A rental firm that serves hospitals, schools and hotels wants a self-driving robot that disinfects rooms with UV-C light and a fine disinfectant mist, both together or light alone. Their units change hands every week, get shoved around and wiped down wet, and are repaired by one technician with hand tools. We'd build 200 a year, and I want each to cost us no more than about €9,000 in parts and labour.

It has to fit doors and lifts: at most 600 mm wide, 750 mm long and 1,700 mm high, able to turn round in a 900 mm corridor, and under 80 kg dry. It should do 0.8 m/s between rooms and climb and hold on a 1:12 ramp. Give it at least 150 W of UV-C lamps shining all round, 1.5 litres of mist an hour and 10 litres of disinfectant, filled and drained without tools. It must run 2.5 hours with everything on, then recharge within 5 hours, by itself at a dock or from a plug. Rooms get up to 30 °C. Changing a lamp should take under 15 minutes.

Safety matters most. If anyone comes within 6 m the lamps go out, even if the computer has hung. It must not drive down a staircase. Staff must be able to roll a dead one out of the way, and a 100 N shove at the top shouldn't tip it over. As for making it, we're an ordinary equipment builder with an assembly hall, welding bay, lathes, machining centres, saws and press brakes. Within an hour's drive we have foundries, plastics moulders of every kind, laser cutters, a printing bureau, metal spinners, platers and painters, and people who stuff circuit boards.

---

**What the corridor and the ramp demand**

I size the drive at the brief's limits: 80 kg dry plus 10 kg of liquid, 90 kg or 883 N. A 1:12 ramp pulls back with 73 N, and rolling resistance of 2% adds 18 N. On 165 mm wheels that is 91 N × 0.0825 m / 2 = 3.8 N m per wheel. Holding takes 3.0 N m.

A 600 × 750 mm box with square corners, turning about its middle, sweeps 960 mm, so it would jam in the corridor. With the axle at one end it would sweep about 1.6 m. So the drive wheels go under the middle, steer by their speed difference, and carry a smaller body with 80 mm corners. Over the safety edges the robot measures 540 × 680 mm and sweeps 780 mm.

**Keeping the drive wheels on the floor**

Four casters, two at each end, steady the tall body. If the drive wheels were rigid, they would hang in the air at the foot of a ramp: with casters touching 215 mm ahead and 275 mm behind, the gap is 215 × 275 / 490 / 12 = 10 mm. Each wheel therefore rides on a swing arm with 10 mm of rise and 20 mm of fall.

The spring has 14 coils of 2.5 mm wire, about 1.7 N/mm, and 56 mm of preload: 94 N. Its lever is 210 mm against the wheel's 150 mm, which gives 132 N, and the wheel and arm add some 36 N. That makes about 170 N on each tyre, and 135 N with 10 mm of droop. Climbing forward needs a friction of about 0.25, or 0.3 at the ramp's foot.

The arm is milled from 32 mm aluminium, because it needs a pivot bore, an axle seat and a spring seat in true relation. If the full 883 N lands on one wheel, the tail takes 631 N. Only 12.5 mm of metal remains over the axle slot, 60 mm from the spring, so the bending stress there is 631 × 60 / 833 = 45 MPa. The wheel also stands 47 mm outboard of the arm and twists that section with 42 N m, about 32 MPa of shear. Together that is some 70 MPa, against a yield of about 275 MPa.

I buy hub servos with 6.5 N m rated, 16 N m peak and an 8 N m spring-applied brake. At 96 rpm they give 0.83 m/s. A separate motor, gearbox and brake would cost width beside the tank and more assembly time.

**Light all round under 1.7 m**

A half-ring of lamps on a turning column saves tubes, but doubles the exposure time and adds a bearing and a rotating connection to a machine that gets shoved. I choose a fixed ring of six standard 30 W T8 tubes, 180 W in all. The 36 W tubes, 1,200 mm long, would raise the robot from 1,533 to 1,838 mm.

The tubes stand round a six-sided reflector of bright aluminium. Ballasts, wires and mist pipe climb inside it, out of the UV. Two identical 6 mm lamp plates, three tie rods and two side bars make the frame. The guard is 1.5 mm stainless honeycomb with 4 mm webs, about 81% open in its field. It comes off in halves: twelve screws expose three tubes.

**Mist without a boiler**

Heating and boiling 1.5 L an hour takes about 1.1 kW, more than twice the robot's whole 415 W. A submerged ultrasonic atomiser makes 1.8 L/h on 120 W. It needs constant depth, so a pump overfeeds a small pot and an overflow returns the rest to the tank. The liquid stays low, and only fog rises, through one straight 50 mm pipe to four nozzles. Condensate falls back the same way.

The tank is 206 × 392 mm inside and filled 127 mm deep: 10.3 L before draft, corners and flutes, about 10 L after them. It has a filler on the lid and a quarter-turn tap under the front edge.

**A dry half and a wet half**

Filtered cooling air would draw mist onto the boards and leave the renter a filter to wash. Instead, battery and electronics sit in a closed rear bay behind a splash wall, with a fan only stirring the air. About 45 W leaves through 0.55 m² of metal at 6 W/m²K, a rise of 14 K, so 44 °C in a 30 °C room.

The 25.6 V, 50 Ah battery lies low at the back and balances the tower. Using 85% of it gives 1,280 × 0.85 / 415 = 2.6 h. Putting back 42.5 Ah at 10 A takes 4.3 h.

**Stopping without the computer**

The four person sensors' contacts lie in series with the lamp contactor's coil. A person, a broken wire or a pulled plug puts the lamps out. The stop button, both safety edges and the controller's permit act on a safety relay.

The front drop sensors see the floor 575 mm ahead of the casters. At 78 kg, friction of 0.6 stops the robot in about 250 mm and 0.3 in 380 mm, with 0.1 s of delay. The 30 mm rubber edges can't absorb that distance, so at speed the lidar and camera must act first. Both need the computer, so a safety-rated scanner must stop the drive through the relay, with a field that shrinks at docking speed, and release it once the way is clear. Without it, stopping short of someone when the computer hangs is missed; its place, fields and cost have to be worked out. A switch on the lid frees the brakes, from a reserve battery if the main one is flat.

**Shapes that 200 a year can pay for**

An injection mould for the lid might cost €60,000, or €100 a robot over three years. I thermoform it from 3 mm ABS with 3° of draft. The tank is rotationally moulded HDPE, closed, with its ports cut afterwards. Collar and cap are spun. Brackets, shelf and skirts are laser-cut and folded or rolled, and the PVC fittings are turned, which keeps their O-ring grooves round.

The floor plate is 6 mm steel: low weight helps, and it holds threads. In steel, the deck and skirts would add about 14 kg and take an estimated 68 kg to 82 kg, so they are aluminium.

**Leads, assembly and repair**

Motor leads leave through the hollow axles and rise in a slack loop beside the tank, which opens as the wheel drops. The tower's lead unplugs at a bracket on the splash wall. Leads into the dry bay pass through grommets.

The build goes upward from the floor plate: drives, battery, shelf on its posts, deck, lid, mist pot, tank, tower, then skirts. With the front skirt off, tank and pot slide out as drawers once their hoses, leads and fixings are released.

**Check against the brief**

- Size: met at 540 × 680 × 1,533 mm, of 600 × 750 × 1,700 allowed. Turning: met at 780 mm, of 900.
- Dry mass: met as drawn. The budget is 60 kg; the sum of the pieces is nearer 68 kg, to be weighed. Ballast against the shove takes it to 72 kg or more, of the 80 allowed.
- Speed: met at 0.83 m/s, against 0.8. Ramp: met on a dry floor by torque (3.8 of 6.5 N m), brake (3.0 of 8 N m) and grip (0.3 of about 0.6). A wet floor's 0.3 leaves no margin at the ramp's foot, so stronger drive springs have to be worked out, then tested.
- Lamps 180 W, against 150, and liquid 10 L: met by rating and volume. Light with or without mist: met, as each has its own relay. Mist: the atomiser is rated at 1.8 L/h; what leaves the nozzles after condensation is to be tested. Filling and draining without tools: met, but for about a quarter of a litre that stays below the rim of the tank's outlet.
- Run time 2.6 h and recharge 4.3 h: not yet shown to meet 2.5 h and 5 h. The first rests on a new battery and a budget of 415 W, to be measured; the second leaves out the taper near full charge and the computer's draw, to be added. Docking by itself stays open until the dock is designed. The run time's margin is thin: a pack that has lost 5% of its capacity must dip into the last 15% to reach 2.5 h, unless a larger one is fitted.
- Room at 30 °C: to be tested, with 44 °C expected in the bay.
- Lamp change, repair by one technician, wet wiping and 6 m person sensing: to be tested; the sensors are rated for 8 m, but whether they cover the full circle and see someone who keeps still must be settled first.
- Staircases: met by calculation when driving straight forward on the level: even 90 kg on a wet floor stops in about 420 mm, of 575 seen. Missed when it turns or reverses at a slant beside a drop: the rear sensors sit 55 mm from the middle and the rear casters 141 mm, so a caster can reach the edge first, and the planned route must keep clear. Drop sensors must be added that see the edge on these paths early enough for the robot to stop before any wheel reaches it; their places have to be worked out. Going down a wet ramp at full speed, 90 kg would need about 1.8 m to stop, beyond the sensors' view: braking eases the load on each tyre from 170 N to 152 N, so at a friction of 0.3 the two brake with 91 N, and the ramp takes 73 N of that. So the controller must hold the robot to 0.3 m/s down every ramp, where it would stop in about 250 mm; this limit has yet to be programmed.
- Rolling a dead robot: met on the level, with a push of about 18 N, for about 45 minutes on the reserve.
- 100 N shove: missed. The casters' half-track averages 163 mm, so it tips at about 670 × 163 / 1,533 = 71 N, or 63 N at the budget mass, and less with the casters swung inward. Shoved from behind, with its weight over the middle, it tips at about 670 × 215 / 1,533 = 94 N. I traded this for a narrow body, which must widen toward 600 mm, with the front casters moved forward too. The casters need 100 × 1,533 / 670 = 229 mm even when swung inward, but each swings 58 mm outward of its pivot and touches 25 mm inward of it, which leaves 300 − 58 − 25 = 217 mm at most; so low ballast must bring the robot to at least 100 × 1,533 / 217 = 706 N, or 72 kg dry. It leans on its drive springs before it tips, which asks for more: whether 80 kg is enough is to be checked.
- Cost: not costed. Bought hub servos, standard tubes, folded sheet and low-cost tooling serve it; the safety scanner works against it.

Two more hazards: a straight 250 mm safety edge at the rear would leave the rear corners bare, which could strike or squeeze someone without stopping the robot, so the rear edge is the same strip as the front one and runs round both, with the charging bars 23 mm above it; and leads of like sensors would fit each other's sockets, so their plugs are keyed apart, and the final test trips each sensor in turn to catch a swap.

The model that follows doesn't have the wider stance, the ballast, the scanner, the added drop sensors and the stronger drive springs yet. Next:

1. Draw the wider stance, since it moves casters and skirts.
2. Fit ballast, scanner, drop sensors and stronger drive springs to it.
3. Weigh, cost and shove the result. No robot is released before all three steps and the open work and tests above are done.

design.py (build123d, millimetres) builds the pieces and their assembly, and ends with product, the parts list, where each made piece names the folder of its shop programs. Its other words: bodies: what moves as one, the first standing still; joins: how the copies of a body hold; joints: a tree, each at 0 in the pose drawn; stops: copies that meet at the end of a range; rolls: how it runs on the floor; springs: their two ends; cables: drawn only; order: each copy with the way it comes from, and how far; show: about six seconds of the product at work; along: threaded on before the wire is fixed; yearly: how many are made in a year; spec: the ratings, loads, sizes and flows of such a product; drives: what moves each axis; tools: tool points with their payload. Part 1 of 4:

FILE: design.py
"""Self-driving disinfection robot: six UV-C tubes and four mist nozzles on a differential-drive base. It drives toward +y."""

import math
from functools import cache

from build123d import *
from build123d.topology import SkipClean


# ---- Shell
BASE_W, BASE_L, CORNER_R = 480, 620, 80
SKIRT_Z, SEAM_Z, TOP_Z = 90, 384, 412
SKIRT_T, SEAM_GAP = 2, 0.5
LID_T, LID_EDGE_R = 2.5, 10  # formed from 3 mm sheet
LID_DRAFT = 3
LID_SCREW_X, LID_SCREW_Z = 95, 396
LID_SIDE_SCREW_Y, LID_OPENING_D, SPOT_FACE, TAPE_T = 150, 310, 0.3, 0.15
LID_HOLE, WASHER_T, WASHER_FITTED = 6, 1, 0.8  # the lid floats on rubber grommets, which take up its shrinkage and its growth with warmth
FACE_SCREW_ZS = (181, 347)
SIDE_SCREW_YS, SIDE_SCREW_Z = (20, 100), 240
VENT_L, VENT_W, VENT_PITCH, VENT_COUNT, VENT_Y, VENT_Z = 70, 5, 12, 6, 120, 310  # slots in the front skirt's sides air the wet bay and let the sounder be heard
SIGHT_SLOT, SIGHT_Z = (10, 104), 177  # shows the level through the tank's front wall; its top is the 10 L mark
LIDAR_SLOT, LIDAR_SLOT_Z, CAMERA_WINDOW = (250, 22), 288, (94, 28)  # front face
FLANK_SONAR_Y, FLANK_SONAR_Z = 170, 200  # one looks out of each side, for turning on the spot
FACE_Y = BASE_L / 2
WALL_X, WALL_Y = BASE_W / 2 - SKIRT_T, FACE_Y - SKIRT_T
CORNER_X, CORNER_Y = BASE_W / 2 - CORNER_R, FACE_Y - CORNER_R

# ---- Rear face and lid fittings, as (x, z) on the face
STOP_Z, CUP_D, CUP_MOUTH_D, MUSHROOM_D = 314, 86, 82, 60
CUP_DEPTH, MUSHROOM_H, MUSHROOM_FLUTES = 23, 28, 12  # the crown stands 5 proud for a flat hand, and its fluted rim is gripped to release it
CUP_FLANGE_D, CUP_STUD_R, CUP_WALL = 110, 49, 3
BUTTON_HOLE, POWER_HOLE = 22.3, 19.3  # IEC 60947-5-1 and 19 mm panel holes
POWER_Z, MODE_Y, MODE_BEZEL_D = 242, -248, 28
RELEASE_AT = (83, 268)  # the brake release switch, as (x, y) on the lid ahead of the tower
SONAR_X, SONAR_Z, SONAR_PITCH, SONAR_D = 88, 262, 26, 16
SONAR_STUD_X = 27
CONTACT_Z, BAR_PITCH, BAR_L, BAR_H, BAR_T, BAR_BEVEL = 157, 30, 102, 12, 11, 8
BLOCK_PAD, BLOCK_FLANGE, BLOCK_T, BLOCK_PROUD = (108, 48), (132, 58), 5, 0.5
BLOCK_STUD_X, BAR_SCREW_X = 60, 32
PORT_AT, PORT_SIZE, PORT_THREAD = (97, 139), (60, 44), 24
AERIAL_AT, AERIAL_THREAD = (111, 373), 12
DOCK_EYE_Z, DOCK_EYE_SIZE, DOCK_EYE_STEM = 393, (26, 15), 8

# ---- Frame
FLOOR_Z, FLOOR_T = 90, 6
REAR_WINDOW, FRONT_WINDOW, FRONT_WINDOW_Y = (190, 70), (120, 160), 110  # under the two trays
SHELF_Z, SHELF_T, SHELF_DROP = 255, 4, 28
SHELF_FLANGE_L = 255  # ends in the battery tray's seal, ahead of the battery, which slides out to the left
SHELF_REAR_Y, SHELF_NOSE, SHELF_SIDE_Y, SHELF_CORNER_X, SHELF_TAB_W = -255, (86, 304), 200, 196, 34
SHELF_NOTCH_AT = (-98, 168)  # the inner corner of a notch beside the nose, by which the tank's pipes leave to the front
DECK_Z, DECK_T, DECK_INSET = 393, 6, 5.5
DECK_WINDOW, DECK_WINDOW_AT = (130, 110), (115, -185)
POST_X, POST_W, POST_SLOT, POST_LIP, POST_CORE, POST_BORE = 145, 30, 8.2, 2.2, 12, 6.8  # 30 x 30 profile, slot 8
SHIM_T = 3
FLOOR_TOP, SHELF_TOP, DECK_TOP = FLOOR_Z + FLOOR_T, SHELF_Z + SHELF_T, DECK_Z + DECK_T
POST_Y = WALL_Y - SHIM_T - POST_W / 2

# ---- Casters, bumpers and drop sensors
REAR_CASTER_AT, CASTER_D, CASTER_W, CASTER_TRAIL = (141, -250), 65, 32, 25
FRONT_CASTER_AT = (185, 240)  # as wide as the floor plate allows, against tipping
CASTER_PLATE, CASTER_PITCH, CASTER_T = (70, 60), (56, 46), 4
EDGE_H, EDGE_Z, EDGE_END_Y, EDGE_BOOT_AT, BOOT_D = 22, 102, 130, (-120, 102), 8  # one edge at each end, round both its corners
EDGE_T = 30  # the rear edge stands 18 beyond the charging bars; the dock's contacts reach over it
RAIL_T = 2  # of the camera's and the drop sensors' brackets
EDGE_LEAD_Y, DROP_LEAD_AT = -289, (24, -266)
# The front drop sensors see the floor 575 ahead of the casters: from 0.83 m/s the robot stops in 250 on a dry floor and 380 on a wet one, with 0.1 s of delay.
# The rear ones see it 65 or more behind the casters; it reverses only at docking speed, 0.14 m/s, and stops in 25
FRONT_DROP_AT, REAR_DROP_AT, DROP_TILT = (FRONT_CASTER_AT[0], 260), (55, 246), 35
DROP_SIZE, DROP_PITCH, DROP_DOWN, DROP_WINDOW, DROP_WINDOW_R = (30, 18, 12), 20, 16, (22, 24), 5
DROP_BRACKET_W, DROP_FOOT, DROP_LEG, DROP_SCREW_Y = 40, 24, 26, 15

# ---- Drive and suspension
WHEEL_D, WHEEL_W, WHEEL_X = 165, 46, 202  # 6.5 inch hub servo
AXLE_D, AXLE_FLATS, AXLE_PLAY, AXLE_Z = 16, 14, 0.1, WHEEL_D / 2
ARM_X, ARM_T, ARM_BOSS_R, ARM_FILLET, ARM_TOP_Z = 155, 32, 16, 10, 102
PIVOT_Y, PIVOT_Z = 150, 58  # low, under the floor plate: thrust and braking change the wheel's load by only 0.4 of their size
PIN_D, PIN_GAP, PIN_FLAT = 16, 2, 1
BEARING_BORE, BEARING_D, BEARING_W = 12, 28, 8  # 6001
JOURNAL_D, SEAT_D = BEARING_BORE + 0.01, BEARING_D - 0.02  # k5 and N7
PILLOW_L, PILLOW_T, PILLOW_FOOT, PILLOW_R, PILLOW_PITCH, PILLOW_RELIEF = 62, 16, 26, 19, 46, 22
BELLY_Z, BELLY_L, CLAMP_PITCH, CLAMP_T = 76, 56, 34, 8
SPRING_Y, TAIL_T, SPRING_SEAT, SPRING_PLAY = -60, 12, 3, 0.5
TAIL_SLOT_L, TAIL_SLOT_W = 18, 12  # along the arm, so that the tail swings clear of the droop screw
SPRING_D, SPRING_WIRE, SPRING_COILS, SPRING_FITTED, SPRING_FREE = 28, 2.5, 14, 126, 182  # 170 N on each wheel, and still 100 N at full droop
BRACKET_W, BRACKET_T, BRACKET_BACK, BRACKET_REACH, BRACKET_FOOT, BRACKET_PITCH = 64, 5, 68, 17, 38, 44
BUMP, DROOP = 4, 7.5  # degrees: the wheel rises 10 and falls 20; the foot of a 1:12 ramp takes 10
BUFFER_D, GUIDE_D, GUIDE_FLATS, GUIDE_FLAT_L, DROOP_WASHER_D, DROOP_WASHER_T = 19, 20, 17, 12, 24, 2
SHOULDER_D, SHOULDER_L, SHOULDER_THREAD = 8, 70, 11  # ISO 7379
SPRING_Z = BELLY_Z + TAIL_T - SPRING_SEAT
BRACKET_Z = SPRING_Z + SPRING_FITTED
BUMP_Z = round(SPRING_Z + (PIVOT_Y - SPRING_Y + BUFFER_D / 2) * math.tan(math.radians(BUMP)))
DROOP_Z = round(BELLY_Z - (PIVOT_Y - SPRING_Y + DROOP_WASHER_D / 2) * math.tan(math.radians(DROOP)))
GUIDE_Z = DROOP_Z - DROOP_WASHER_T + SHOULDER_L
GUIDE_L, BUFFER_H = BRACKET_Z - GUIDE_Z, GUIDE_Z - BUMP_Z
PILLOW_X = ARM_T / 2 + PIN_GAP
LEAD_X, LEAD_Y = 118, -62  # where the motor leads rise
LOOP_X, LOOP_Y, LOOP_LOW, LOOP_HIGH = 130, 50, 150, 228  # their slack loop beside the tank, which opens as the wheel falls

# ---- Battery and tank
BATTERY_L, BATTERY_W, BATTERY_H, BATTERY_Y = 350, 120, 150, -192
STRAP_T, STRAP_W, STRAP_FOOT, TRAY_WALL = 1.5, 30, 24, 30
HOLDDOWN_T, HOLDDOWN_W, HOLDDOWN_LIP, HOLDDOWN_PITCH, HOLDDOWN_SLOT = 2, 38, 30, 20, 8
PAD_SIZE, PAD_T, PAD_FITTED = (20, 30), 3, 2  # foam, squeezed by a third
LINING_W, LINING_T, LINING_FITTED, LINING_Z = 20, 10, 7, 180  # foam in the straps, over the tank's top and sides; it still grips a tank that is 1% small
TANK_W, TANK_L, TANK_H, TANK_Y, TANK_R, TANK_T, TANK_DRAFT = 214, 400, 144, 97, 16, 4, 1
FLUTE_R, FLUTE_DEPTH, FLUTE_YS = 70, 5, (-90, 0, 90)
DRIP_T, DRIP_H, DRIP_R, DRIP_DRAFT = 1.6, 20, 8, 3
DRIP_W, DRIP_L, DRIP_CORNER = TANK_W + 8, TANK_L + 8, TANK_R + 6
TANK_STRAP_X, TANK_STRAP_YS = TANK_W / 2 + 6, (-27, 150)
# Tank and drip tray are a drawer: with the front skirt off, the two front stops out, and four hoses and the float's plug pulled, it slides out under its straps
TANK_STOP_D, TANK_STOP_H, TANK_STOP_PLAY = 10, 25, 1
BATTERY_Z, TANK_Z = FLOOR_TOP + STRAP_T, FLOOR_TOP + DRIP_T
TANK_TOP = TANK_Z + TANK_H
INLET_AT, DIP_AT, GAUGE_AT = (-72, 261), (-80, 215), (-54, 222)
HATCH_AT, HATCH_HOLE, HATCH_THREAD, HATCH_FLANGE, HATCH_LID_D = (20, 223), 100, 92, (110, 3), 104  # lets a hand in, to clean the tank
DRAIN_AT, DRAIN_THREAD, DRAIN_PITCH, DRAIN_HOLE, DRAIN_NOTCH = (20, 256), 21, 1.814, 21.5, 44  # G1/2
DRAIN_HEAD_D, DRAIN_L, DRAIN_NUT, DRAIN_BORE, FLAT_SEAL_T, FLAT_SEAL_FITTED = 30, 20, (27, 6), 10, 2, 1.6
TAP_Z, TAP_TOP_Z, TAP_PLUG_Y, TAP_PLUG_D, TAP_REACH = 64, 88, 27, 16, 62  # its tail takes a 13 mm hose under the front safety edge, 22 behind that edge's nose
BREATHER_AT, BREATHER_Z, BREATHER_HOLE = (-81, 186), 430, 14  # the closed tank's vent hose ends under the collar, 200 above the liquid and higher than the filler's rim
FILLER_D, OVERFLOW_D, DIP_D, PIPE_T, PIPE_LEAD, GROMMET_T, FLOAT_HOLE = 25, 12.7, 6.35, 1.5, 0.8, 3, 22
FILLER_AT, FILLER_THREAD, FILLER_FLANGE_D, FILLER_MOUTH, FILLER_NECK_L = (-83, 268), 48, 56, 40, 50  # ahead of the tower, 50 from the guard
FILLER_CAP_THREAD, FILLER_CAP_D, FILLER_RIM = 45, 52, 12
FILLER_Z, FILLER_L, FILLER_HOSE = 234, 30, (31, 24.6, 170)  # a hose is (outside, bore, bend radius); this one kinks at R110

# ---- Tower
TOWER_Y, CLOCK = 75, -73
COLLAR_D, COLLAR_SHOULDER_Z, COLLAR_Z, SEAL_D, SEAL_T = 342, 423, 436, 348, 5
SPUN_T, COLLAR_BORE, SEAL_W, SEAL_SQUEEZE, LID_PAD_Y = 1.5, 256, 12, 1.6, -190
DECK_SEAL_T = 14  # squeezed 25% between deck and lid: it backs the lid under the collar, and keeps the fog at the tower's foot out of the dry bay
KERB_W, KERB_H = 3, 4  # round the collar's opening: what runs down the guard leaves outward
GUARD_D, GUARD_T = 320, 1.5
CELL_COLUMNS, CELL_ROW, CELL_TIP, CELL_WEB, GUARD_BORDER = 13, 35, 23, 4, 10
FIELD_ZS, SLOT_Z, SLOT_L, SLOT_W = (460, 1403), 444, 22, 7
GUARD_SCREW_ANGLES = (-84, 0, 84)
STILE_W, STILE_T, STILE_EDGE_R, STILE_SCREW_ANGLE, STILE_SCREW_ZS = 20, 10, 2, 2, (690, 930, 1170)  # bars behind the guard's two seams
PLATE_ZS, PLATE_T = (451, 1406), 6
TUBE_D, TUBE_L, TUBE_R, PIN_PITCH = 26, 895, 135, 12.7  # T8 30 W, G13 caps
HOLDER_D, TOP_HOLDER_H, HOLDER_PITCH, HOLDER_WIRE_D = 32, 16, 42, 12
CORE_AF, CORE_T, ROD_AF = 176, 1, 17
CORE_SCREW_ZS, CORE_STAGGER = (40, 470, 900), 6
PILLAR_R, PILLAR_D, OPENING_R, OPENING_D = 140, 16, 66, 26  # six M6 on a 280 circle
PILOT_D, PILOT_HOLE, PILOT_SHORT = 10, 10.5, 1.5  # each pillar's pilot locates collar, spacer and lamp plate
BALLAST_SIZE, BALLAST_Z, BALLAST_PITCH = (42, 200, 30), 640, 170
CAP_D, CAP_TOP, CAP_R = 321, 1452, 6
EYE_Z, EYE_D = 1432, 12  # person sensors
NOZZLE_R, NOZZLE_D, NOZZLE_H, NOZZLE_Z, NECK_D = 122, 68, 44, 1489, 46
OUTLET_D, OUTLET_L, OUTLET_TILT, OUTLET_R, NOZZLE_ROOF = 16, 13, 30, 14, 6
TOWER_SOCKET_AT, TOWER_THREAD, TOWER_LEAD_HOLE, NECK_HOLE = (-72, -50), 20, 26, 54
PLATE_D = GUARD_D - 2 * GUARD_T
CORE_Z = PLATE_ZS[0] + PLATE_T
CORE_H = PLATE_ZS[1] - CORE_Z
HEAD_Z = PLATE_ZS[1] + PLATE_T
TUBE_Z = PLATE_ZS[1] - TOP_HOLDER_H - TUBE_L
GUARD_Z = COLLAR_Z + SEAM_GAP
GUARD_MID_R = (GUARD_D - GUARD_T) / 2
GUARD_ARC = math.pi * GUARD_MID_R - 2 * SEAM_GAP
CELL_PITCH = math.pi * GUARD_MID_R / CELL_COLUMNS
CELL_ZS = range(FIELD_ZS[0], FIELD_ZS[1] + CELL_TIP, CELL_ROW)
STILE_R = math.sqrt((PLATE_D / 2 - STILE_EDGE_R) ** 2 - (STILE_W / 2 - STILE_EDGE_R) ** 2) + STILE_EDGE_R - STILE_T / 2
ROD_R = (CORE_AF / 2 - CORE_T - ROD_AF / 2) / math.cos(math.radians(30))
PILLAR_H = COLLAR_Z - SPUN_T - DECK_TOP
TUBE_ANGLES = [CLOCK + 60 * k for k in range(6)]
FACE_ANGLES = [a + 30 for a in TUBE_ANGLES]
BEND_ANGLES, ROD_ANGLES = TUBE_ANGLES[::2], TUBE_ANGLES[1::2]
NOZZLE_ANGLES = [CLOCK + 90 * k for k in range(4)]
EYE_ANGLES = [a + 45 for a in NOZZLE_ANGLES]

# ---- Mist path
# The pot is a drawer: with the front skirt off, two screws out and its hoses and leads pulled, it slides out to the right, under the lid's rim
POT_D, POT_T, POT_H, POT_FLANGE, POT_FLANGE_D, POT_FLOOR_T, POT_SPIGOT, POT_HOLLOW_D = 180, 4, 100, 18, 204, 26, 16, 150
POT_LID_T, POT_LID_LEAD, POT_OUTLET_D, RISER_PLAY = 6, 5, 48, 3  # the play lets the riser grow with warmth
POT_WAY, POT_SCREW_R, POT_SCREW_ANGLES, POT_STOP_ANGLES, ACCESS_D = 12, 96, (-40, 8), (142, 242), 10
POT_LID_ANGLES, POT_LID_SCREW_DROP = (30, 150, 240), 5
GASKET_SIZE, GASKET_X, GASKET_R, GASKET_T = (132, 84), -24, 20, 15  # squeezed a third by the pot's lid
ATOMISER_D, ATOMISER_H, ATOMISER_SEAT, ATOMISER_PLAY, DISC_DROP, LIQUID_OVER = 104, 26, 20, 2, 4, 20  # 70 stay clear over the liquid for the fountains
FEED_Z, FEED_BORE, FEED_THREAD, BARB_THREAD_L, FEED_HOLE_R = 268, 5, 10, 8, 64  # at the foot of the well: the pump runs backward to empty the pot after each job
OVERFLOW_R, OVERFLOW_ANGLE, OVERFLOW_THREAD, OVERFLOW_HOSE = 120, 118, 16, (16, 12.3)
ELBOW_DROP, HOSE_GRIP = 22, 13  # a moulded elbow turns the overflow down; its hose is a straight sleeve, which slides down the pipe to free pot or tank
DUCKBILL_L = 16  # at the overflow's foot: an overfilled tank can't flood the pot
GLAND_ANGLE, GLAND_Z, LEVEL_ANGLE, LEVEL_Z = -20, 330, 28, 299
BLOWER_W, BLOWER_PITCH, BLOWER_H, BLOWER_R, BLOWER_BORE, AIR_HOLE = 40, 32, 20, 58, 36, 30
RISER_D, RISER_T, RISER_BORE, RISER_LEAD, SOCKET_PLAY = 50, 2, 44, 1.2, 0.2
SOCKET_D, SOCKET_DROP, SOCKET_HEAD_D, SOCKET_HEAD_H, SOCKET_SEAT, SOCKET_BORE, SOCKET_LEAD, SOCKET_RING_Z = 56, 10, 68, 41, 6, 50.8, 4, 26  # the bore takes oval pipe
HUB_D, HUB_FLANGE_D, HUB_FLANGE_T, HUB_SOCKET, HUB_SCREW_R, CAP_SCREW_R = 76, 100, 5, 14, 44, 30
BRANCH_D, BRANCH_Z, BRANCH_FROM, NECK_SEAT, NECK_Z, NECK_FOOT_D, NECK_BORE, SPIGOT_D, SPIGOT_H = 20, 1437, 26, 17, 1423, 50, 30, 40, 16
CORD, GROOVE_W, GROOVE_DEPTH = 3, 4, 2.4  # O-rings, squeezed 17%
BARB, LIP_T, BUNG_OVERSIZE = 0.6, 1.5, 1.8  # of rubber in a hole
POT_BORE = POT_D - 2 * POT_T
POT_WALL_Z = SHELF_TOP + POT_FLANGE
POT_RIM_Z = POT_WALL_Z + POT_H
ATOMISER_Z = SHELF_TOP + POT_FLOOR_T - ATOMISER_SEAT
LIQUID_Z = ATOMISER_Z + ATOMISER_H - DISC_DROP + LIQUID_OVER  # the overflow runs half full there
CAP_UNDER = CAP_TOP - SPUN_T
DIP_L, OVERFLOW_L, DIP_Z = 165, 160, TANK_Z + 8  # both pipes dip to the tank's floor, so that no fog escapes by the overflow
OVERFLOW_Z = DIP_Z + DUCKBILL_L
OVERFLOW_HOSE_ZS, BREATHER_HOSE_ZS = (OVERFLOW_Z + OVERFLOW_L - HOSE_GRIP, LIQUID_Z - ELBOW_DROP + HOSE_GRIP), (FILLER_Z + FILLER_L - HOSE_GRIP, BREATHER_Z)
RISER_Z = DECK_TOP + SOCKET_SEAT + RISER_PLAY
RISER_L = HEAD_Z + HUB_SOCKET - RISER_Z
BRANCH_L = NOZZLE_R - NECK_SEAT - BRANCH_FROM
PUMP_AT, PUMP_PITCH, PUMP_PORT_ZS, PUMP_HOSE = (-140, 175), 44, (300, 330), (9, 6, 20)

# ---- Electrics on the shelf: middle, case, turn, and sockets on the case's top
CASES = {
    "Servo drive": ((0, -98), (132, 96, 32), 0, {"left": (-52, 30), "right": (52, 30), "power": (45, -30), "can": (-45, -30), "stop": (0, -30), "brakes": (-22, -30)}),
    "Computer": ((-178, -5), (116, 96, 42), 90, {"power": (-46, -36), "link": (-46, -18), "can": (-46, 0), "battery": (-46, 18), "aerial": (-46, 36), "lidar": (46, -28), "camera": (46, -6)}),
    "Safety relay": ((-160, -100), (76, 44, 50), 0, {"stop": (28, -10), "rear": (0, -10), "link": (-28, -10), "edges": (-27, 10), "front": (-9, 10), "drive": (9, 10), "coil": (27, 10)}),
    "Main contactor": ((160, -112), (46, 42, 44), 0, {"in": (-12, -8), "out": (12, -8), "coil": (0, 12)}),
    "Lamp contactor": ((166, -62), (46, 42, 44), 0, {"in": (-12, -8), "out": (12, -8), "coil": (0, 12)}),
    "Main fuse": ((215, -105), (56, 22, 24), 90, {"in": (-18, 0), "out": (18, 0)}),
    "Reserve battery": ((102, -110), (56, 44, 52), 90, {"out": (-16, 0)}),
    "Sounder": ((-180, 112), (44, 44, 24), 0, {"in": (-14, 14)}),
}
EAR, EAR_T, SOCKET_H = 12, 2, 6
BOARD_T, BOARD_R, BOARD_LIFT, BOARD_MARGIN = 1.6, 3, 6, 5
BOARD_Z = SHELF_Z + SHELF_T + BOARD_LIFT
CONTROL_AT, CONTROL_SIZE = (-118, -197), (150, 100)
CONTROL_PLUGS = {
    "supply": (-56, -38.5), "left flank": (-46, -40), "left sonar": (-35, -40), "right sonar": (-24, -40), "right flank": (-13, -40), "power button": (18, -40), "mode button": (36, -40), "dock eye": (52, -40),
    "safety": (-57, 40), "computer": (-43, 40), "left front drop": (-31, 40), "left rear drop": (-21, 40), "right rear drop": (-11, 40), "right front drop": (11, 40),
    "tank level": (21, 40), "pot level": (31, 40), "tower": (43, 40), "relays": (57, 40),
    "pump": (64, 16), "blower": (64, 4), "fan": (64, -5), "sounder": (64, -14), "lamp coil": (64, -26),
    "edges": (-64, 26), "left brake": (-30, -28), "right brake": (-21, -28), "drive brakes": (-11, -28), "reserve": (0, -28), "release": (12, -28), "port pilot": (26, -28),
}
POWER_AT, POWER_SIZE = (98, -200), (180, 96)
POWER_PLUGS = {
    "battery": (70, 34), "contactor": (0, 32), "coils": (0, -22),
    "drive": (-68, -38), "lamps": (-46, -38), "mist": (-24, -38), "dock": (24, -38), "port": (42, -38), "computer": (57, -38), "logic": (72, -38),
}
LIDAR_Y, LIDAR_W, LIDAR_H, LIDAR_PITCH = 265, 77, 39, 54
CAMERA_Z, CAMERA_SIZE, CAMERA_PITCH, CAMERA_Y, CAMERA_BRACKET_W, CAMERA_FOOT = 345, (90, 25, 25), 45, 282, 60, 26
LEAD_BEND = 3.7  # bend radius in cable diameters

# ---- Dry bay
# Battery and electrics lie in a closed bay that takes in no air: rear skirt, floor plate and lid, with the splash wall above the shelf and the battery tray's wall below it.
# The fan only stirs the air inside, so there is no filter. The bay's 45 W leave through 0.55 m2 of metal at 6 W/m2K, which makes it 14 K warmer than the room.
FAN_W, FAN_PITCH, FAN_H, FAN_AT, FAN_GAP = 80, 71.5, 25, (0, -150), 15
TRIM_BULB, TRIM_GRIP, TRIM_LEG = 5, 4, 2.5  # push-on sponge seal round both walls
TRIM_GAP = 0.75 * TRIM_BULB  # squeezes it by a quarter
FLOOR_GAP, FLOOR_SEAL_T = 1, 1.5  # foam tape between floor plate and rear skirt, squeezed a third
SPLASH_Y, SPLASH_STEP, SPLASH_R = -30, (-112, 74), 3  # its wet face, which steps forward round the computer
SPLASH_FOOT, SPLASH_FEET, SPLASH_SCREW_XS = 18, ((30, 160), (-210, 30)), (-30, 90, -210)  # a foot is (x, length)
SOCKET_TAB, SOCKET_TAB_Z, SOCKET_STUD_PITCH, SOCKET_STUD_DROP = (40, 36), 345, 24, 32
WALL_LEAD_HOLE, TRAY_LEAD_AT = 14, (206, FLANK_SONAR_Z)
FLANK_LEAD_D, FLANK_RISE_Y = 4, 208
FLANK_TIE_X, FLANK_TIE_Y, FLANK_RAMP = 142, -90, 30  # the right sonar's lead passes inboard of the tyre, tied to the front tank strap and on top of the spring bracket
WALL_LEADS = {  # (x, z) of each lead's grommet in the splash wall
    "right front drop": (-128, 372), "left front drop": (-150, 372), "release": (-172, 372), "front edge": (-216, 372),
    "tank level": (-128, 345), "lidar": (-150, 345), "camera": (-172, 345), "left flank": (-216, 345),
    "pump": (-140, 315), "sounder": (-194, 315), "blower": (-96, 372), "pot level": (111, 366), "atomiser": (135, GLAND_Z),
}
BULKHEAD_X, SPLASH_H, TRAY_H = WALL_X - TRIM_GAP, DECK_Z - TRIM_GAP - SHELF_TOP, SHELF_Z - TRIM_GAP - FLOOR_TOP
TRAY_HALF = BATTERY_W / 2 + 1 + STRAP_T
FAN_Z = DECK_Z - FAN_GAP - FAN_H

# ---- Standard sizes
DECK_THREAD, EDGE_THREAD, POT_THREAD, ARM_THREAD, BAR_THREAD = 9, 7, 10, 14, 6  # depths of blind threads
CLEAR = {3: 3.4, 4: 4.5, 5: 5.5, 6: 6.6, 8: 9}
PITCH = {3: 0.5, 4: 0.7, 5: 0.8, 6: 1, 8: 1.25}
HEADS = {"ISO4762": {3: (5.5, 3), 4: (7, 4), 5: (8.5, 5), 6: (10, 6), 8: (13, 8)}, "ISO7380": {3: (5.7, 1.65), 4: (7.6, 2.2), 5: (9.5, 2.75), 6: (10.5, 3.3), 8: (14, 4.4)}}
KEYS = {"ISO4762": {3: 2.5, 4: 3, 5: 4, 6: 5, 8: 6}, "ISO7380": {3: 2, 4: 2.5, 5: 3, 6: 4, 8: 5}}

SIDES = (-1, 1)
X, Y, Z = Vector(1, 0, 0), Vector(0, 1, 0), Vector(0, 0, 1)
STANDING = (Align.CENTER, Align.CENTER, Align.MIN)
CUT = Mode.SUBTRACT


# ---- Features that several pieces share
def polar(r, angle, about=(0, 0)):
    return about[0] + r * math.cos(math.radians(angle)), about[1] + r * math.sin(math.radians(angle))


def corners(x, y, about=(0, 0)):
    return [(about[0] + i * x, about[1] + j * y) for i in SIDES for j in SIDES]


def pair(x, y=0):
    return [(-x, y), (x, y)]


def on_tower(r, angle):
    return polar(r, angle, (0, TOWER_Y))


def radial(angle, z=0):
    """A plane through the upright axis whose normal points outward at that angle; its y is up."""
    return Plane((0, 0, z), x_dir=polar(1, angle + 90), z_dir=polar(1, angle))


def slab(length, width, z0, z1, at=((0, 0),), r=0, plane=Plane.XY, mode=Mode.ADD):
    with BuildSketch(plane.offset(z0), mode=Mode.PRIVATE) as outline:
        with Locations(*at):
            RectangleRounded(length, width, r) if r else Rectangle(length, width)
    extrude(outline.sketch, z1 - z0, dir=plane.z_dir, mode=mode)


def rounds(d, z0, z1, at=((0, 0),), plane=Plane.XY, mode=Mode.ADD):
    with Locations(*[plane.location * Pos(x, y, z0) for x, y in at]):
        Cylinder(d / 2, z1 - z0, align=STANDING, mode=mode)


def holes(d, z0, z1, at=((0, 0),), plane=Plane.XY):
    rounds(d, z0, z1, at, plane, CUT)


def tapped(d, face, depth, at=((0, 0),), plane=Plane.XY):
    """Blind threads from the face at that height, down (depth > 0) or up, drilled three pitches deeper."""
    holes(d, *sorted((face, face - depth)), at, plane)
    holes(d - PITCH[d], *sorted((face, face - depth - math.copysign(3 * PITCH[d], depth))), at, plane)


def hexagon(flats, z0, z1, mode=Mode.ADD):
    with BuildSketch(Plane.XY.offset(z0), mode=Mode.PRIVATE) as outline:
        RegularPolygon(flats / 2, 6, major_radius=False)
    extrude(outline.sketch, z1 - z0, dir=Z, mode=mode)


def bevelled(profile):
    """The corners of a turned profile (r, z); a third number is that corner's chamfer."""
    points = []
    for before, here, after in zip(profile[-1:] + profile[:-1], profile, profile[1:] + profile[:1]):
        corner = Vector(here[:2])
        points += [corner + (Vector(other[:2]) - corner).normalized() * here[2] for other in (before, after)] if len(here) > 2 else [corner]
    return [(p.X, p.Y) for p in points]


def half_section(profile):
    with BuildSketch(Plane.XZ, mode=Mode.PRIVATE) as section:
        Polygon(*bevelled(profile), align=None)
    return section.sketch


def groove(r, z, way, depth=GROOVE_DEPTH):
    """The corners of an O-ring groove in a face of radius r, from z upward; way is -1 on a shaft and 1 in a bore."""
    return [(r, z), (r + way * depth, z), (r + way * depth, z + GROOVE_W), (r, z + GROOVE_W)]


def bent(plane, path, t, r):
    """The section of a bent sheet: path is one face with sharp corners, the metal lies to its left, and r is the inside radius."""
    face = [Vector(p) for p in path]
    lefts = [Z.cross(b - a).normalized() for a, b in zip(face, face[1:])]
    back = [p + (m + n) * (t / (1 + m.dot(n))) for p, m, n in zip(face, lefts[:1] + lefts, lefts + lefts[-1:])]
    with BuildSketch(plane, mode=Mode.PRIVATE) as section:
        Polygon(*face, *reversed(back), align=None)
        for p, q, m, n in zip(face[1:], back[1:], lefts, lefts[1:]):
            outer, inner = (p, q) if m.cross(n).Z > 0 else (q, p)
            fillet(section.vertices().sort_by_distance(outer)[0], r + t)
            fillet(section.vertices().sort_by_distance(inner)[0], r)
    return section.sketch


def pipe(d, wall, length):
    with BuildPart() as part:
        with BuildSketch():
            Circle(d / 2)
            Circle(d / 2 - wall, mode=CUT)
        extrude(amount=length)
    return part.part


def pipe_profile(d, wall, length, lead=PIPE_LEAD):
    """A pipe with a lead-in at each end."""
    return [(d / 2 - wall, 0), (d / 2, 0, lead), (d / 2, length, lead), (d / 2 - wall, length)]


def revolved(profile):
    with BuildPart() as part:
        revolve(half_section(profile), Axis.Z)
    return part.part


# ---- Hole patterns
def splash_y(x):
    """The splash wall's wet face at that x."""
    return SPLASH_STEP[1] if x < SPLASH_STEP[0] else SPLASH_Y


POSTS = corners(POST_X, POST_Y)
CASTERS = [(s * x, y) for s in SIDES for x, y in (REAR_CASTER_AT, FRONT_CASTER_AT)]
CASTER_HOLES = [p for c in CASTERS for p in corners(CASTER_PITCH[0] / 2, CASTER_PITCH[1] / 2, c)]
PILLOW_HOLES = [p for s in SIDES for p in corners(PILLOW_X + PILLOW_T / 2, PILLOW_PITCH / 2, (s * ARM_X, PIVOT_Y))]
BRACKET_BOLT_Y = BRACKET_FOOT - BRACKET_BACK - 10
BRACKET_HOLES = [(s * ARM_X + x, SPRING_Y + y) for s in SIDES for x, y in pair(BRACKET_PITCH / 2, BRACKET_BOLT_Y)]
BATTERY_BOLT_X, TANK_BOLT_X = BATTERY_L / 2 + 15, TANK_STRAP_X + 13
BATTERY_HOLES = corners(BATTERY_BOLT_X, HOLDDOWN_PITCH / 2, (0, BATTERY_Y))
TANK_HOLES = [p for y in TANK_STRAP_YS for p in pair(TANK_BOLT_X, y)]
TANK_STOPS = corners(*polar(DRIP_CORNER + TANK_STOP_PLAY + TANK_STOP_D / 2, 45, (DRIP_W / 2 - DRIP_CORNER, DRIP_L / 2 - DRIP_CORNER)), (0, TANK_Y))
FLOOR_LEADS, SHELF_LEADS = pair(*DROP_LEAD_AT), pair(LEAD_X, LEAD_Y)
FRONT_DROP_HOLES = [p for x, y in pair(*FRONT_DROP_AT) for p in ((x + s * DROP_PITCH / 2, y + DROP_SCREW_Y) for s in SIDES)]
REAR_DROP_HOLES = [p for x, y in pair(*REAR_DROP_AT) for p in ((x + s * DROP_PITCH / 2, -y - DROP_SCREW_Y) for s in SIDES)]
PILLARS = [polar(PILLAR_R, a) for a in FACE_ANGLES]
DECK_PILLARS = [on_tower(PILLAR_R, a) for a in FACE_ANGLES]
BLOWER_LEAD_AT = on_tower(125, -140)
FAN_HOLES = corners(FAN_PITCH / 2, FAN_PITCH / 2, FAN_AT)
OVERFLOW_AT = on_tower(OVERFLOW_R, OVERFLOW_ANGLE)
HOLDER_HOLES = [polar(s * HOLDER_PITCH / 2, a + 90, polar(TUBE_R, a)) for a in TUBE_ANGLES for s in SIDES]
RODS = [polar(ROD_R, a) for a in ROD_ANGLES]
HUB_HOLES = [polar(HUB_SCREW_R, a) for a in EYE_ANGLES]
CAP_HOLES = [polar(CAP_SCREW_R, a) for a in EYE_ANGLES]
GUARD_ANGLES = [90 * s + a for s in SIDES for a in GUARD_SCREW_ANGLES]
POT_HOLES = [on_tower(POT_SCREW_R, a) for a in POT_SCREW_ANGLES]
POT_STOPS = [on_tower(POT_FLANGE_D / 2 + 2.3, a) for a in POT_STOP_ANGLES]
BLOWER_HOLES = corners(BLOWER_PITCH / 2, BLOWER_PITCH / 2, (-BLOWER_R, TOWER_Y))
CASE_HOLES = [polar(s * (size[0] + EAR) / 2, turn, at) for at, size, turn, _ in CASES.values() for s in SIDES]
PUMP_HOLES = [(PUMP_AT[0] + x, PUMP_AT[1]) for x, _ in pair(PUMP_PITCH / 2)]
SPLASH_HOLES = [(x, splash_y(x) - SPLASH_FOOT + 6) for x in SPLASH_SCREW_XS]
SOCKET_STUDS = [(TOWER_SOCKET_AT[0] + x, z) for x, z in pair(SOCKET_STUD_PITCH / 2, SOCKET_TAB_Z - SOCKET_STUD_DROP)]
LIDAR_HOLES = corners(LIDAR_PITCH / 2, LIDAR_PITCH / 2, (0, LIDAR_Y))
CAMERA_FOOT_HOLES = pair(CAMERA_BRACKET_W / 2 - 10, CAMERA_Y - CAMERA_FOOT + 8)
CUP_STUDS = [polar(CUP_STUD_R, a) for a in (90, 210, 330)]
SONARS = pair(SONAR_X, SONAR_Z)
STUDS = [(x, STOP_Z + z) for x, z in CUP_STUDS] + [(x + s * SONAR_STUD_X, z) for x, z in SONARS for s in SIDES] + pair(BLOCK_STUD_X, CONTACT_Z)
FACE_HOLES = [p for z in FACE_SCREW_ZS for p in pair(POST_X, z)]
RIM_HOLES = [(a, u) for a in (-90, 90) for u in (-LID_SCREW_X, LID_SCREW_X)] + [(a, u) for a in (0, 180) for u in (-LID_SIDE_SCREW_Y, LID_SIDE_SCREW_Y)]


def board_holes(size, about=(0, 0)):
    return [(about[0] + i * (size[0] / 2 - BOARD_MARGIN), about[1] + j * (size[1] / 2 - BOARD_MARGIN)) for i in (-1, 0, 1) for j in SIDES]


BOARD_HOLES = board_holes(CONTROL_SIZE, CONTROL_AT) + board_holes(POWER_SIZE, POWER_AT)


def half_span(angle):
    """From the middle of the base to its outside, toward a side or an end."""
    return BASE_L / 2 if angle % 180 else BASE_W / 2


# ---- Frame
def make_floor_plate():
    with BuildPart() as part:
        with BuildSketch():
            RectangleRounded(2 * (WALL_X - FLOOR_GAP), 2 * (WALL_Y - FLOOR_GAP), CORNER_R - SKIRT_T - FLOOR_GAP)
            with BuildSketch(mode=Mode.PRIVATE) as notch:
                with Locations((WHEEL_X + 20, 0)):
                    RectangleRounded(WHEEL_W + 50, WHEEL_D + 10, 6)
                with Locations((ARM_X + 8, 8)):
                    RectangleRounded(ARM_T + 22, 184, 6)
                with Locations((ARM_X - 14, 0)):
                    RectangleRounded(56, 24, 6)
            add([notch.sketch, notch.sketch.mirror(Plane.YZ)], mode=CUT)
            for size, y in ((REAR_WINDOW, BATTERY_Y), (FRONT_WINDOW, FRONT_WINDOW_Y)):
                with Locations((0, y)):
                    RectangleRounded(*size, 20, mode=CUT)
            with Locations((DRAIN_AT[0], WALL_Y)):
                SlotCenterToCenter(2 * (WALL_Y - DRAIN_AT[1]), DRAIN_NOTCH, rotation=90, mode=CUT)
        extrude(amount=FLOOR_T)
        holes(CLEAR[8], 0, FLOOR_T, POSTS)
        holes(CLEAR[6], 0, FLOOR_T, PILLOW_HOLES)
        holes(CLEAR[5], 0, FLOOR_T, BRACKET_HOLES)
        holes(6, 0, FLOOR_T, CASTER_HOLES)
        holes(5, 0, FLOOR_T, BATTERY_HOLES + TANK_HOLES + TANK_STOPS)
        holes(4, 0, FLOOR_T, REAR_DROP_HOLES)
        holes(10, 0, FLOOR_T, FLOOR_LEADS)
    return part.part


def post_section():
    lip, core = POST_W / 2 - POST_LIP, POST_CORE / 2
    half_slot = [(POST_SLOT / 2, POST_W / 2), (POST_SLOT / 2, lip), (8.2, lip), (8.2, 10.6), (3.6, core)]
    with BuildSketch(mode=Mode.PRIVATE) as section:
        RectangleRounded(POST_W, POST_W, 2)
        with PolarLocations(0, 4):
            Polygon(*half_slot, *[(-x, y) for x, y in reversed(half_slot)], align=None, mode=CUT)
        Circle(POST_BORE / 2, mode=CUT)
    return section.sketch


POST_L, POST_THREAD = DECK_Z - FLOOR_TOP, 20


def make_post():
    with BuildPart() as part:
        extrude(post_section(), POST_L)
        holes(8, 0, POST_THREAD)
        holes(8, POST_L - POST_THREAD, POST_L)
        holes(CLEAR[4], -POST_W / 2, POST_W / 2, [(0, SIDE_SCREW_Z - FLOOR_TOP)], Plane.XZ)
    return part.part


def make_skirt_shim():
    span = FACE_SCREW_ZS[1] - FACE_SCREW_ZS[0]
    with BuildPart() as part:
        with BuildSketch():
            RectangleRounded(POST_W - 4, span + 24, 3)
            with GridLocations(0, span, 1, 2):
                Circle(CLEAR[4] / 2, mode=CUT)
        extrude(amount=SHIM_T)
        holes(9, 0, SHIM_T, [(0, SIDE_SCREW_Z - sum(FACE_SCREW_ZS) / 2)])  # for the shelf's screw
    return part.part


def make_shelf():
    tab_y, flat = POST_Y - POST_W / 2, 4 * SHELF_T
    with BuildPart() as part:
        with BuildSketch() as plan:
            Rectangle(2 * (WALL_X - flat), 2 * SHELF_SIDE_Y)
            Rectangle(2 * SHELF_CORNER_X, -2 * SHELF_REAR_Y)
            Rectangle(*SHELF_NOSE, align=(Align.CENTER, Align.MIN))
            with Locations(*pair(POST_X)):
                Rectangle(SHELF_TAB_W, 2 * (tab_y - flat))
            with Locations(SHELF_NOTCH_AT):
                Rectangle(-SHELF_NOTCH_AT[0] - SHELF_NOSE[0] / 2, SHELF_NOSE[1], align=(Align.MIN, Align.MIN), mode=CUT)
            fillet([v for v in plan.vertices() if round(abs(v.X)) in (SHELF_CORNER_X, SHELF_NOSE[0] / 2, -SHELF_NOTCH_AT[0])], 5)
        extrude(amount=SHELF_T)
        for plane, reach, middles, width in ((Plane.XZ, WALL_X, [0], SHELF_FLANGE_L), (Plane.YZ, tab_y, [-POST_X, POST_X], SHELF_TAB_W)):
            for middle in middles:
                path = [(reach, SHELF_T - SHELF_DROP), (reach, SHELF_T), (-reach, SHELF_T), (-reach, SHELF_T - SHELF_DROP)]
                extrude(bent(plane.offset(middle), path, SHELF_T, SHELF_T), width / 2, both=True)
        drop = SIDE_SCREW_Z - SHELF_Z
        holes(4, -WALL_X, WALL_X, [(s * y, drop) for s in SIDES for y in SIDE_SCREW_YS], Plane.YZ)
        holes(4, -tab_y, tab_y, pair(POST_X, drop), Plane.XZ)
        holes(4, 0, SHELF_T, CASE_HOLES + PUMP_HOLES + SPLASH_HOLES + POT_HOLES)
        holes(CLEAR[3], 0, SHELF_T, LIDAR_HOLES)
        holes(4.2, 0, SHELF_T, BOARD_HOLES + POT_STOPS)
        holes(16, 0, SHELF_T, SHELF_LEADS)
    return part.part


def make_deck():
    with BuildPart() as part:
        with BuildSketch():
            RectangleRounded(BASE_W - 2 * DECK_INSET, BASE_L - 2 * DECK_INSET, CORNER_R - DECK_INSET)
            with Locations((0, -FACE_Y)):
                RectangleRounded(30, 76, 8, mode=CUT)
            with Locations(*pair(*DECK_WINDOW_AT)):
                RectangleRounded(*DECK_WINDOW, 20, mode=CUT)
        extrude(amount=DECK_T)
        holes(CLEAR[8], 0, DECK_T, POSTS)
        holes(CLEAR[6], 0, DECK_T, DECK_PILLARS)
        holes(SOCKET_D + 0.4, 0, DECK_T, [(0, TOWER_Y)])
        holes(BREATHER_HOLE, 0, DECK_T, [BREATHER_AT])
        holes(BLOWER_BORE, 0, DECK_T, [(-BLOWER_R, TOWER_Y)])
        holes(3, 0, DECK_T, BLOWER_HOLES)
        holes(ACCESS_D, 0, DECK_T, POT_HOLES)  # they also drain the tower's foot into the wet bay
        holes(4, 0, DECK_T, FAN_HOLES + CAMERA_FOOT_HOLES + FRONT_DROP_HOLES)
        holes(TOWER_LEAD_HOLE, 0, DECK_T, [TOWER_SOCKET_AT])
        holes(FILLER_THREAD + 4, 0, DECK_T, [FILLER_AT])
        holes(28, 0, DECK_T, [(0, MODE_Y), RELEASE_AT])
        holes(12, 0, DECK_T, [BLOWER_LEAD_AT])
        for angle, along in RIM_HOLES:
            tapped(3, half_span(angle) - DECK_INSET, DECK_THREAD, [(along, LID_SCREW_Z - DECK_Z)], radial(angle))
    return part.part


def make_battery_clamp():
    """Grips one end of the battery, whose face lies at x = 0; the slots take up its length."""
    lip = BATTERY_H + PAD_FITTED
    with BuildPart() as part:
        extrude(bent(Plane.XZ, [(-HOLDDOWN_LIP, lip), (0, lip), (0, 0), (STRAP_FOOT, 0)], HOLDDOWN_T, HOLDDOWN_T), HOLDDOWN_W / 2, both=True)
        with BuildSketch():
            with Locations((BATTERY_BOLT_X - BATTERY_L / 2, 0)), GridLocations(0, HOLDDOWN_PITCH, 1, 2):
                SlotOverall(HOLDDOWN_SLOT, CLEAR[5])
        extrude(amount=HOLDDOWN_T, mode=CUT)
    return part.part


TANK_STRAP_H = TANK_TOP + LINING_FITTED - FLOOR_TOP


def make_tank_strap():
    half = TANK_STRAP_X
    with BuildPart() as part:
        path = [(-half - STRAP_FOOT, 0), (-half, 0), (-half, TANK_STRAP_H), (half, TANK_STRAP_H), (half, 0), (half + STRAP_FOOT, 0)]
        extrude(bent(Plane.XZ, path, STRAP_T, STRAP_T), STRAP_W / 2, both=True)
        holes(CLEAR[5], 0, STRAP_T, pair(TANK_BOLT_X))
    return part.part


def make_battery_tray():
    """Its front wall reaches the shelf and both sides, and shuts the dry bay off from tank and wheels."""
    with BuildPart() as part:
        extrude(bent(Plane.YZ, [(-TRAY_HALF, TRAY_WALL), (-TRAY_HALF, 0), (0, 0)], STRAP_T, STRAP_T), BATTERY_L / 2, both=True)
        extrude(bent(Plane.YZ, [(-HOLDDOWN_W / 2, 0), (TRAY_HALF, 0), (TRAY_HALF, TRAY_H)], STRAP_T, STRAP_T), BULKHEAD_X, both=True)
        holes(CLEAR[5], 0, STRAP_T, corners(BATTERY_BOLT_X, HOLDDOWN_PITCH / 2))
        holes(8, 0, STRAP_T, [(x, y - BATTERY_Y) for x, y in CASTER_HOLES if abs(y - BATTERY_Y) < BATTERY_W / 2])
        holes(WALL_LEAD_HOLE, -TRAY_HALF, 0, [(TRAY_LEAD_AT[0], TRAY_LEAD_AT[1] - FLOOR_TOP)], Plane.XZ)
    return part.part

def splash_plan(reach, z, grow=0):
    """The splash wall's section at a height z, out to that reach on each side, and so much thicker on each face."""
    x, y = (c + grow for c in SPLASH_STEP)
    return bent(Plane.XY.offset(z), [(reach, SPLASH_Y + grow), (x, SPLASH_Y + grow), (x, y), (-reach, y)], STRAP_T + 2 * grow, SPLASH_R - grow)


def make_splash_wall():
    """Parts the dry bay from the wet one, from shelf to deck and from side to side; z = 0 is the shelf."""
    with BuildPart() as part:
        extrude(splash_plan(BULKHEAD_X, TRIM_GAP), SPLASH_H - TRIM_GAP, dir=Z)
        for x, length in SPLASH_FEET:
            y = splash_y(x)
            extrude(bent(Plane.YZ.offset(x), [(y - SPLASH_FOOT, 0), (y, 0), (y, 2 * TRIM_GAP)], STRAP_T, STRAP_T), length / 2, both=True)
        for d, points in ((WALL_LEAD_HOLE, WALL_LEADS.values()), (3, SOCKET_STUDS)):
            holes(d, -SPLASH_STEP[1], STRAP_T - SPLASH_Y, [(x, z - SHELF_TOP) for x, z in points], Plane.XZ)
        holes(CLEAR[4], 0, STRAP_T, SPLASH_HOLES)
    return part.part


def make_socket_bracket():
    """Carries the tower's socket; y = 0 is the splash wall's dry face, and z = 0 its own top."""
    width, reach = SOCKET_TAB
    with BuildPart() as part:
        extrude(bent(Plane.YZ, [(0, -SOCKET_STUD_DROP - 8), (0, 0), (-reach, 0)], STRAP_T, STRAP_T), width / 2, both=True)
        holes(TOWER_THREAD + 0.4, -STRAP_T, 0, [(0, TOWER_SOCKET_AT[1] - SPLASH_Y + STRAP_T)])
        holes(CLEAR[3], 0, STRAP_T, pair(SOCKET_STUD_PITCH / 2, -SOCKET_STUD_DROP), Plane.XZ)
    return part.part


def make_camera_bracket():
    drop = CAMERA_Z - DECK_Z
    with BuildPart() as part:
        extrude(bent(Plane.YZ, [(0, drop - CAMERA_SIZE[2] / 2), (0, 0), (-CAMERA_FOOT, 0)], RAIL_T, RAIL_T), CAMERA_BRACKET_W / 2, both=True)
        holes(CLEAR[4], -RAIL_T, 0, [(x, y - CAMERA_Y) for x, y in CAMERA_FOOT_HOLES])
        holes(CLEAR[3], 0, RAIL_T, pair(CAMERA_PITCH / 2, drop), Plane.XZ)
    return part.part


DROP_LOOK = Vector(0, *polar(1, -DROP_TILT))
DROP_SLOPE = X.cross(-DROP_LOOK)
DROP_SEAT = Plane(Vector(0, 0, -RAIL_T) + DROP_SLOPE * DROP_DOWN, x_dir=X, z_dir=DROP_LOOK)


def make_drop_bracket():
    """Hangs under a plate at z = 0; its leg aims the sensor along +y and downward."""
    tip = Vector(0, 0, -RAIL_T) + DROP_SLOPE * DROP_LEG
    with BuildPart() as part:
        extrude(bent(Plane.YZ, [(tip.Y, tip.Z), (0, -RAIL_T), (DROP_FOOT, -RAIL_T)], RAIL_T, RAIL_T), DROP_BRACKET_W / 2, both=True)
        holes(CLEAR[4], -RAIL_T, 0, pair(DROP_PITCH / 2, DROP_SCREW_Y))
        holes(CLEAR[3], -RAIL_T, 0, pair(DROP_PITCH / 2), DROP_SEAT)
    return part.part


# ---- Suspension
ARM_TAIL, ARM_AXLE = SPRING_Y - PIVOT_Y, -PIVOT_Y
ARM_BELLY, ARM_OVER, ARM_TOP = BELLY_Z - PIVOT_Z, BELLY_Z + TAIL_T - PIVOT_Z, ARM_TOP_Z - PIVOT_Z


def arm_outline():
    """About the pivot: x runs forward and y up."""
    end = ARM_TAIL - SPRING_D / 2 - 4
    with BuildSketch(mode=Mode.PRIVATE) as side:
        with BuildLine():
            Polyline((0, ARM_BOSS_R), (-30, ARM_BOSS_R), (ARM_AXLE + 35, ARM_TOP), (ARM_AXLE - 26, ARM_TOP), (ARM_TAIL + 20, ARM_OVER), (end, ARM_OVER), (end, ARM_BELLY),
                     (ARM_AXLE + BELLY_L / 2 + 6, ARM_BELLY), (-15, -ARM_BOSS_R), (0, -ARM_BOSS_R))
            ThreePointArc((0, -ARM_BOSS_R), (ARM_BOSS_R, 0), (0, ARM_BOSS_R))
        make_face()
        fillet([v for v in side.vertices() if ARM_TAIL < v.X < -1], ARM_FILLET)
        fillet([v for v in side.vertices() if v.X < ARM_TAIL], 2)
    return side.sketch


def make_swing_arm():
    with BuildPart() as part:
        extrude(arm_outline(), ARM_T / 2, both=True)
        holes(PIN_D, -ARM_T / 2, ARM_T / 2)
        chamfer([e for e in part.edges().filter_by(GeomType.CIRCLE) if abs(e.radius - PIN_D / 2) < 0.01], 0.5)
        slab(AXLE_D + AXLE_PLAY, ARM_T, PIVOT_Z - AXLE_Z - AXLE_FLATS / 2, -ARM_BELLY, [(ARM_AXLE, 0)], plane=Plane.XZ, mode=CUT)
        tapped(6, -ARM_BELLY, ARM_THREAD, [(ARM_AXLE + x, 0) for x, _ in pair(CLAMP_PITCH / 2)], Plane.XZ)
        with BuildSketch(Plane.XZ.offset(-ARM_OVER)):
            with Locations((ARM_TAIL, 0)):
                SlotOverall(TAIL_SLOT_L, TAIL_SLOT_W)
        extrude(amount=TAIL_T, mode=CUT)
        holes(SPRING_D + SPRING_PLAY, -ARM_OVER - 1, SPRING_SEAT - ARM_OVER, [(ARM_TAIL, 0)], Plane.XZ)
        holes(5, 0, ARM_BOSS_R, plane=Plane.XZ)
    return part.part


def make_axle_clamp():
    with BuildPart() as part:
        with BuildSketch():
            RectangleRounded(ARM_T, BELLY_L, 4)
            with GridLocations(0, CLAMP_PITCH, 1, 2):
                Circle(CLEAR[6] / 2, mode=CUT)
        extrude(amount=CLAMP_T)
    return part.part


PIN_PROFILE = [(0, -PILLOW_X - BEARING_W), (JOURNAL_D / 2, -PILLOW_X - BEARING_W, 0.5), (JOURNAL_D / 2, -PILLOW_X), (PIN_D / 2 - 0.01, -PILLOW_X, 0.5),
               (PIN_D / 2 - 0.01, PILLOW_X, 0.5), (JOURNAL_D / 2, PILLOW_X), (JOURNAL_D / 2, PILLOW_X + BEARING_W, 0.5), (0, PILLOW_X + BEARING_W)]
PIN_FLAT_L = 10


def make_pivot_pin():
    with BuildPart() as part:
        revolve(half_section(PIN_PROFILE), Axis.Z)
        slab(PIN_D, PIN_FLAT_L, PIN_D / 2 - PIN_FLAT, PIN_D, plane=Plane.XZ, mode=CUT)
    return part.part


PILLOW_DROP, PILLOW_THREAD = FLOOR_Z - PIVOT_Z, 14


def make_pivot_block():
    """Its bearing seat opens at z = 0."""
    with BuildPart() as part:
        with BuildSketch() as side:
            with Locations((0, -PILLOW_DROP)):
                Rectangle(PILLOW_L, PILLOW_FOOT, align=(Align.CENTER, Align.MIN))
            Circle(PILLOW_R)
            fillet([v for v in side.vertices() if abs(v.X) < PILLOW_R and abs(v.Y + PILLOW_DROP - PILLOW_FOOT) < 0.01], 6)
            fillet([v for v in side.vertices() if abs(v.X) > PILLOW_L / 2 - 0.01], 2)
        extrude(amount=-PILLOW_T)
        holes(PILLOW_RELIEF, -PILLOW_T, 0)
        holes(SEAT_D, -BEARING_W, 0)
        chamfer(part.faces().sort_by(Axis.Z)[-1].inner_wires()[0].edges(), 0.5)
        tapped(6, PILLOW_DROP, PILLOW_THREAD, pair(PILLOW_PITCH / 2, -PILLOW_T / 2), Plane.XZ)
    return part.part


def make_spring_bracket():
    top = BRACKET_Z + BRACKET_T - FLOOR_TOP
    with BuildPart() as part:
        extrude(bent(Plane.YZ, [(BRACKET_REACH, top), (-BRACKET_BACK, top), (-BRACKET_BACK, 0), (BRACKET_FOOT - BRACKET_BACK, 0)], BRACKET_T, BRACKET_T), BRACKET_W / 2, both=True)
        holes(5, 0, BRACKET_T, pair(BRACKET_PITCH / 2, BRACKET_BOLT_Y))
        holes(CLEAR[8], top - BRACKET_T, top)
    return part.part


GUIDE_THREAD, GUIDE_FOOT_THREAD = 18, 13
GUIDE_PROFILE = [(0, 0), (GUIDE_D / 2, 0, 1), (GUIDE_D / 2, GUIDE_L, 0.5), (0, GUIDE_L)]


def make_spring_guide():
    """Its flats hold it while the guide bolt is tightened; the droop screw's shoulder seats on its foot."""
    with BuildPart() as part:
        revolve(half_section(GUIDE_PROFILE), Axis.Z)
        tapped(8, GUIDE_L, GUIDE_THREAD)
        tapped(6, 0, -GUIDE_FOOT_THREAD)
        slab(GUIDE_D, 4, GUIDE_L - GUIDE_FLAT_L, GUIDE_L, [(0, s * (GUIDE_FLATS / 2 + 2)) for s in SIDES], mode=CUT)
    return part.part


def make_spring():
    return pipe(SPRING_D, SPRING_WIRE, SPRING_FITTED)


# ---- Shell
def skirt():
    """A U open toward +y, with its end face at y = -FACE_Y."""
    half, height = BASE_W / 2, SEAM_Z - SEAM_GAP - SKIRT_Z
    with BuildPart(mode=Mode.PRIVATE) as part:
        path = [(-half, -SEAM_GAP / 2), (-half, -FACE_Y), (half, -FACE_Y), (half, -SEAM_GAP / 2)]
        extrude(bent(Plane.XY.offset(SKIRT_Z), path, SKIRT_T, CORNER_R - SKIRT_T), height, dir=Z)
        holes(CLEAR[4], WALL_Y, FACE_Y, FACE_HOLES, Plane.XZ)
        holes(CLEAR[4], -half, half, [(-y, SIDE_SCREW_Z) for y in SIDE_SCREW_YS], Plane.YZ)
    return part.part


def make_rear_skirt():
    with BuildPart() as part:
        add(skirt())
        with BuildSketch(Plane.XZ.offset(WALL_Y)):
            for at, d in (((0, STOP_Z), CUP_D + 0.4), ((0, POWER_Z), POWER_HOLE), (PORT_AT, PORT_THREAD + 0.4), (AERIAL_AT, AERIAL_THREAD + 0.4), (EDGE_BOOT_AT, BOOT_D)):
                with Locations(at):
                    Circle(d / 2)
            with Locations(*SONARS), GridLocations(SONAR_PITCH, 0, 2, 1):
                Circle(SONAR_D / 2 + 0.2)
            with Locations(*STUDS):
                Circle(3 / 2)
            with Locations((0, CONTACT_Z)):
                RectangleRounded(BLOCK_PAD[0] + 0.6, BLOCK_PAD[1] + 0.6, 4.3)
        extrude(amount=SKIRT_T, mode=CUT)
    return part.part


def front_skirt_flats():
    """The front skirt with the openings of its flat faces."""
    with BuildPart(mode=Mode.PRIVATE) as part:
        add(skirt())
        with BuildSketch(Plane.YZ):
            with Locations((-VENT_Y, VENT_Z)), GridLocations(0, VENT_PITCH, 1, VENT_COUNT):
                SlotOverall(VENT_L, VENT_W)
        extrude(amount=BASE_W / 2, both=True, mode=CUT)
        slab(*SIGHT_SLOT, WALL_Y, FACE_Y, [(0, SIGHT_Z)], 3, Plane.XZ, CUT)
        slab(*LIDAR_SLOT, WALL_Y, FACE_Y, [(0, LIDAR_SLOT_Z)], 8, Plane.XZ, CUT)
        slab(*CAMERA_WINDOW, WALL_Y, FACE_Y, [(0, CAMERA_Z)], 12, Plane.XZ, CUT)
        holes(BOOT_D, WALL_Y, FACE_Y, [(-EDGE_BOOT_AT[0], EDGE_BOOT_AT[1])], Plane.XZ)
        for d, reach in ((SONAR_D + 0.4, SONAR_PITCH / 2), (3, SONAR_STUD_X)):
            holes(d, -BASE_W / 2, BASE_W / 2, [(s * reach - FLANK_SONAR_Y, FLANK_SONAR_Z) for s in SIDES], Plane.YZ)
    return part.part


SKIRT_MID_R, DROP_EYE = CORNER_R - SKIRT_T / 2, DROP_SEAT.offset(DROP_SIZE[2]).origin
DROP_WINDOW_ANGLE = math.degrees(math.asin((FRONT_DROP_AT[0] - CORNER_X) / SKIRT_MID_R))
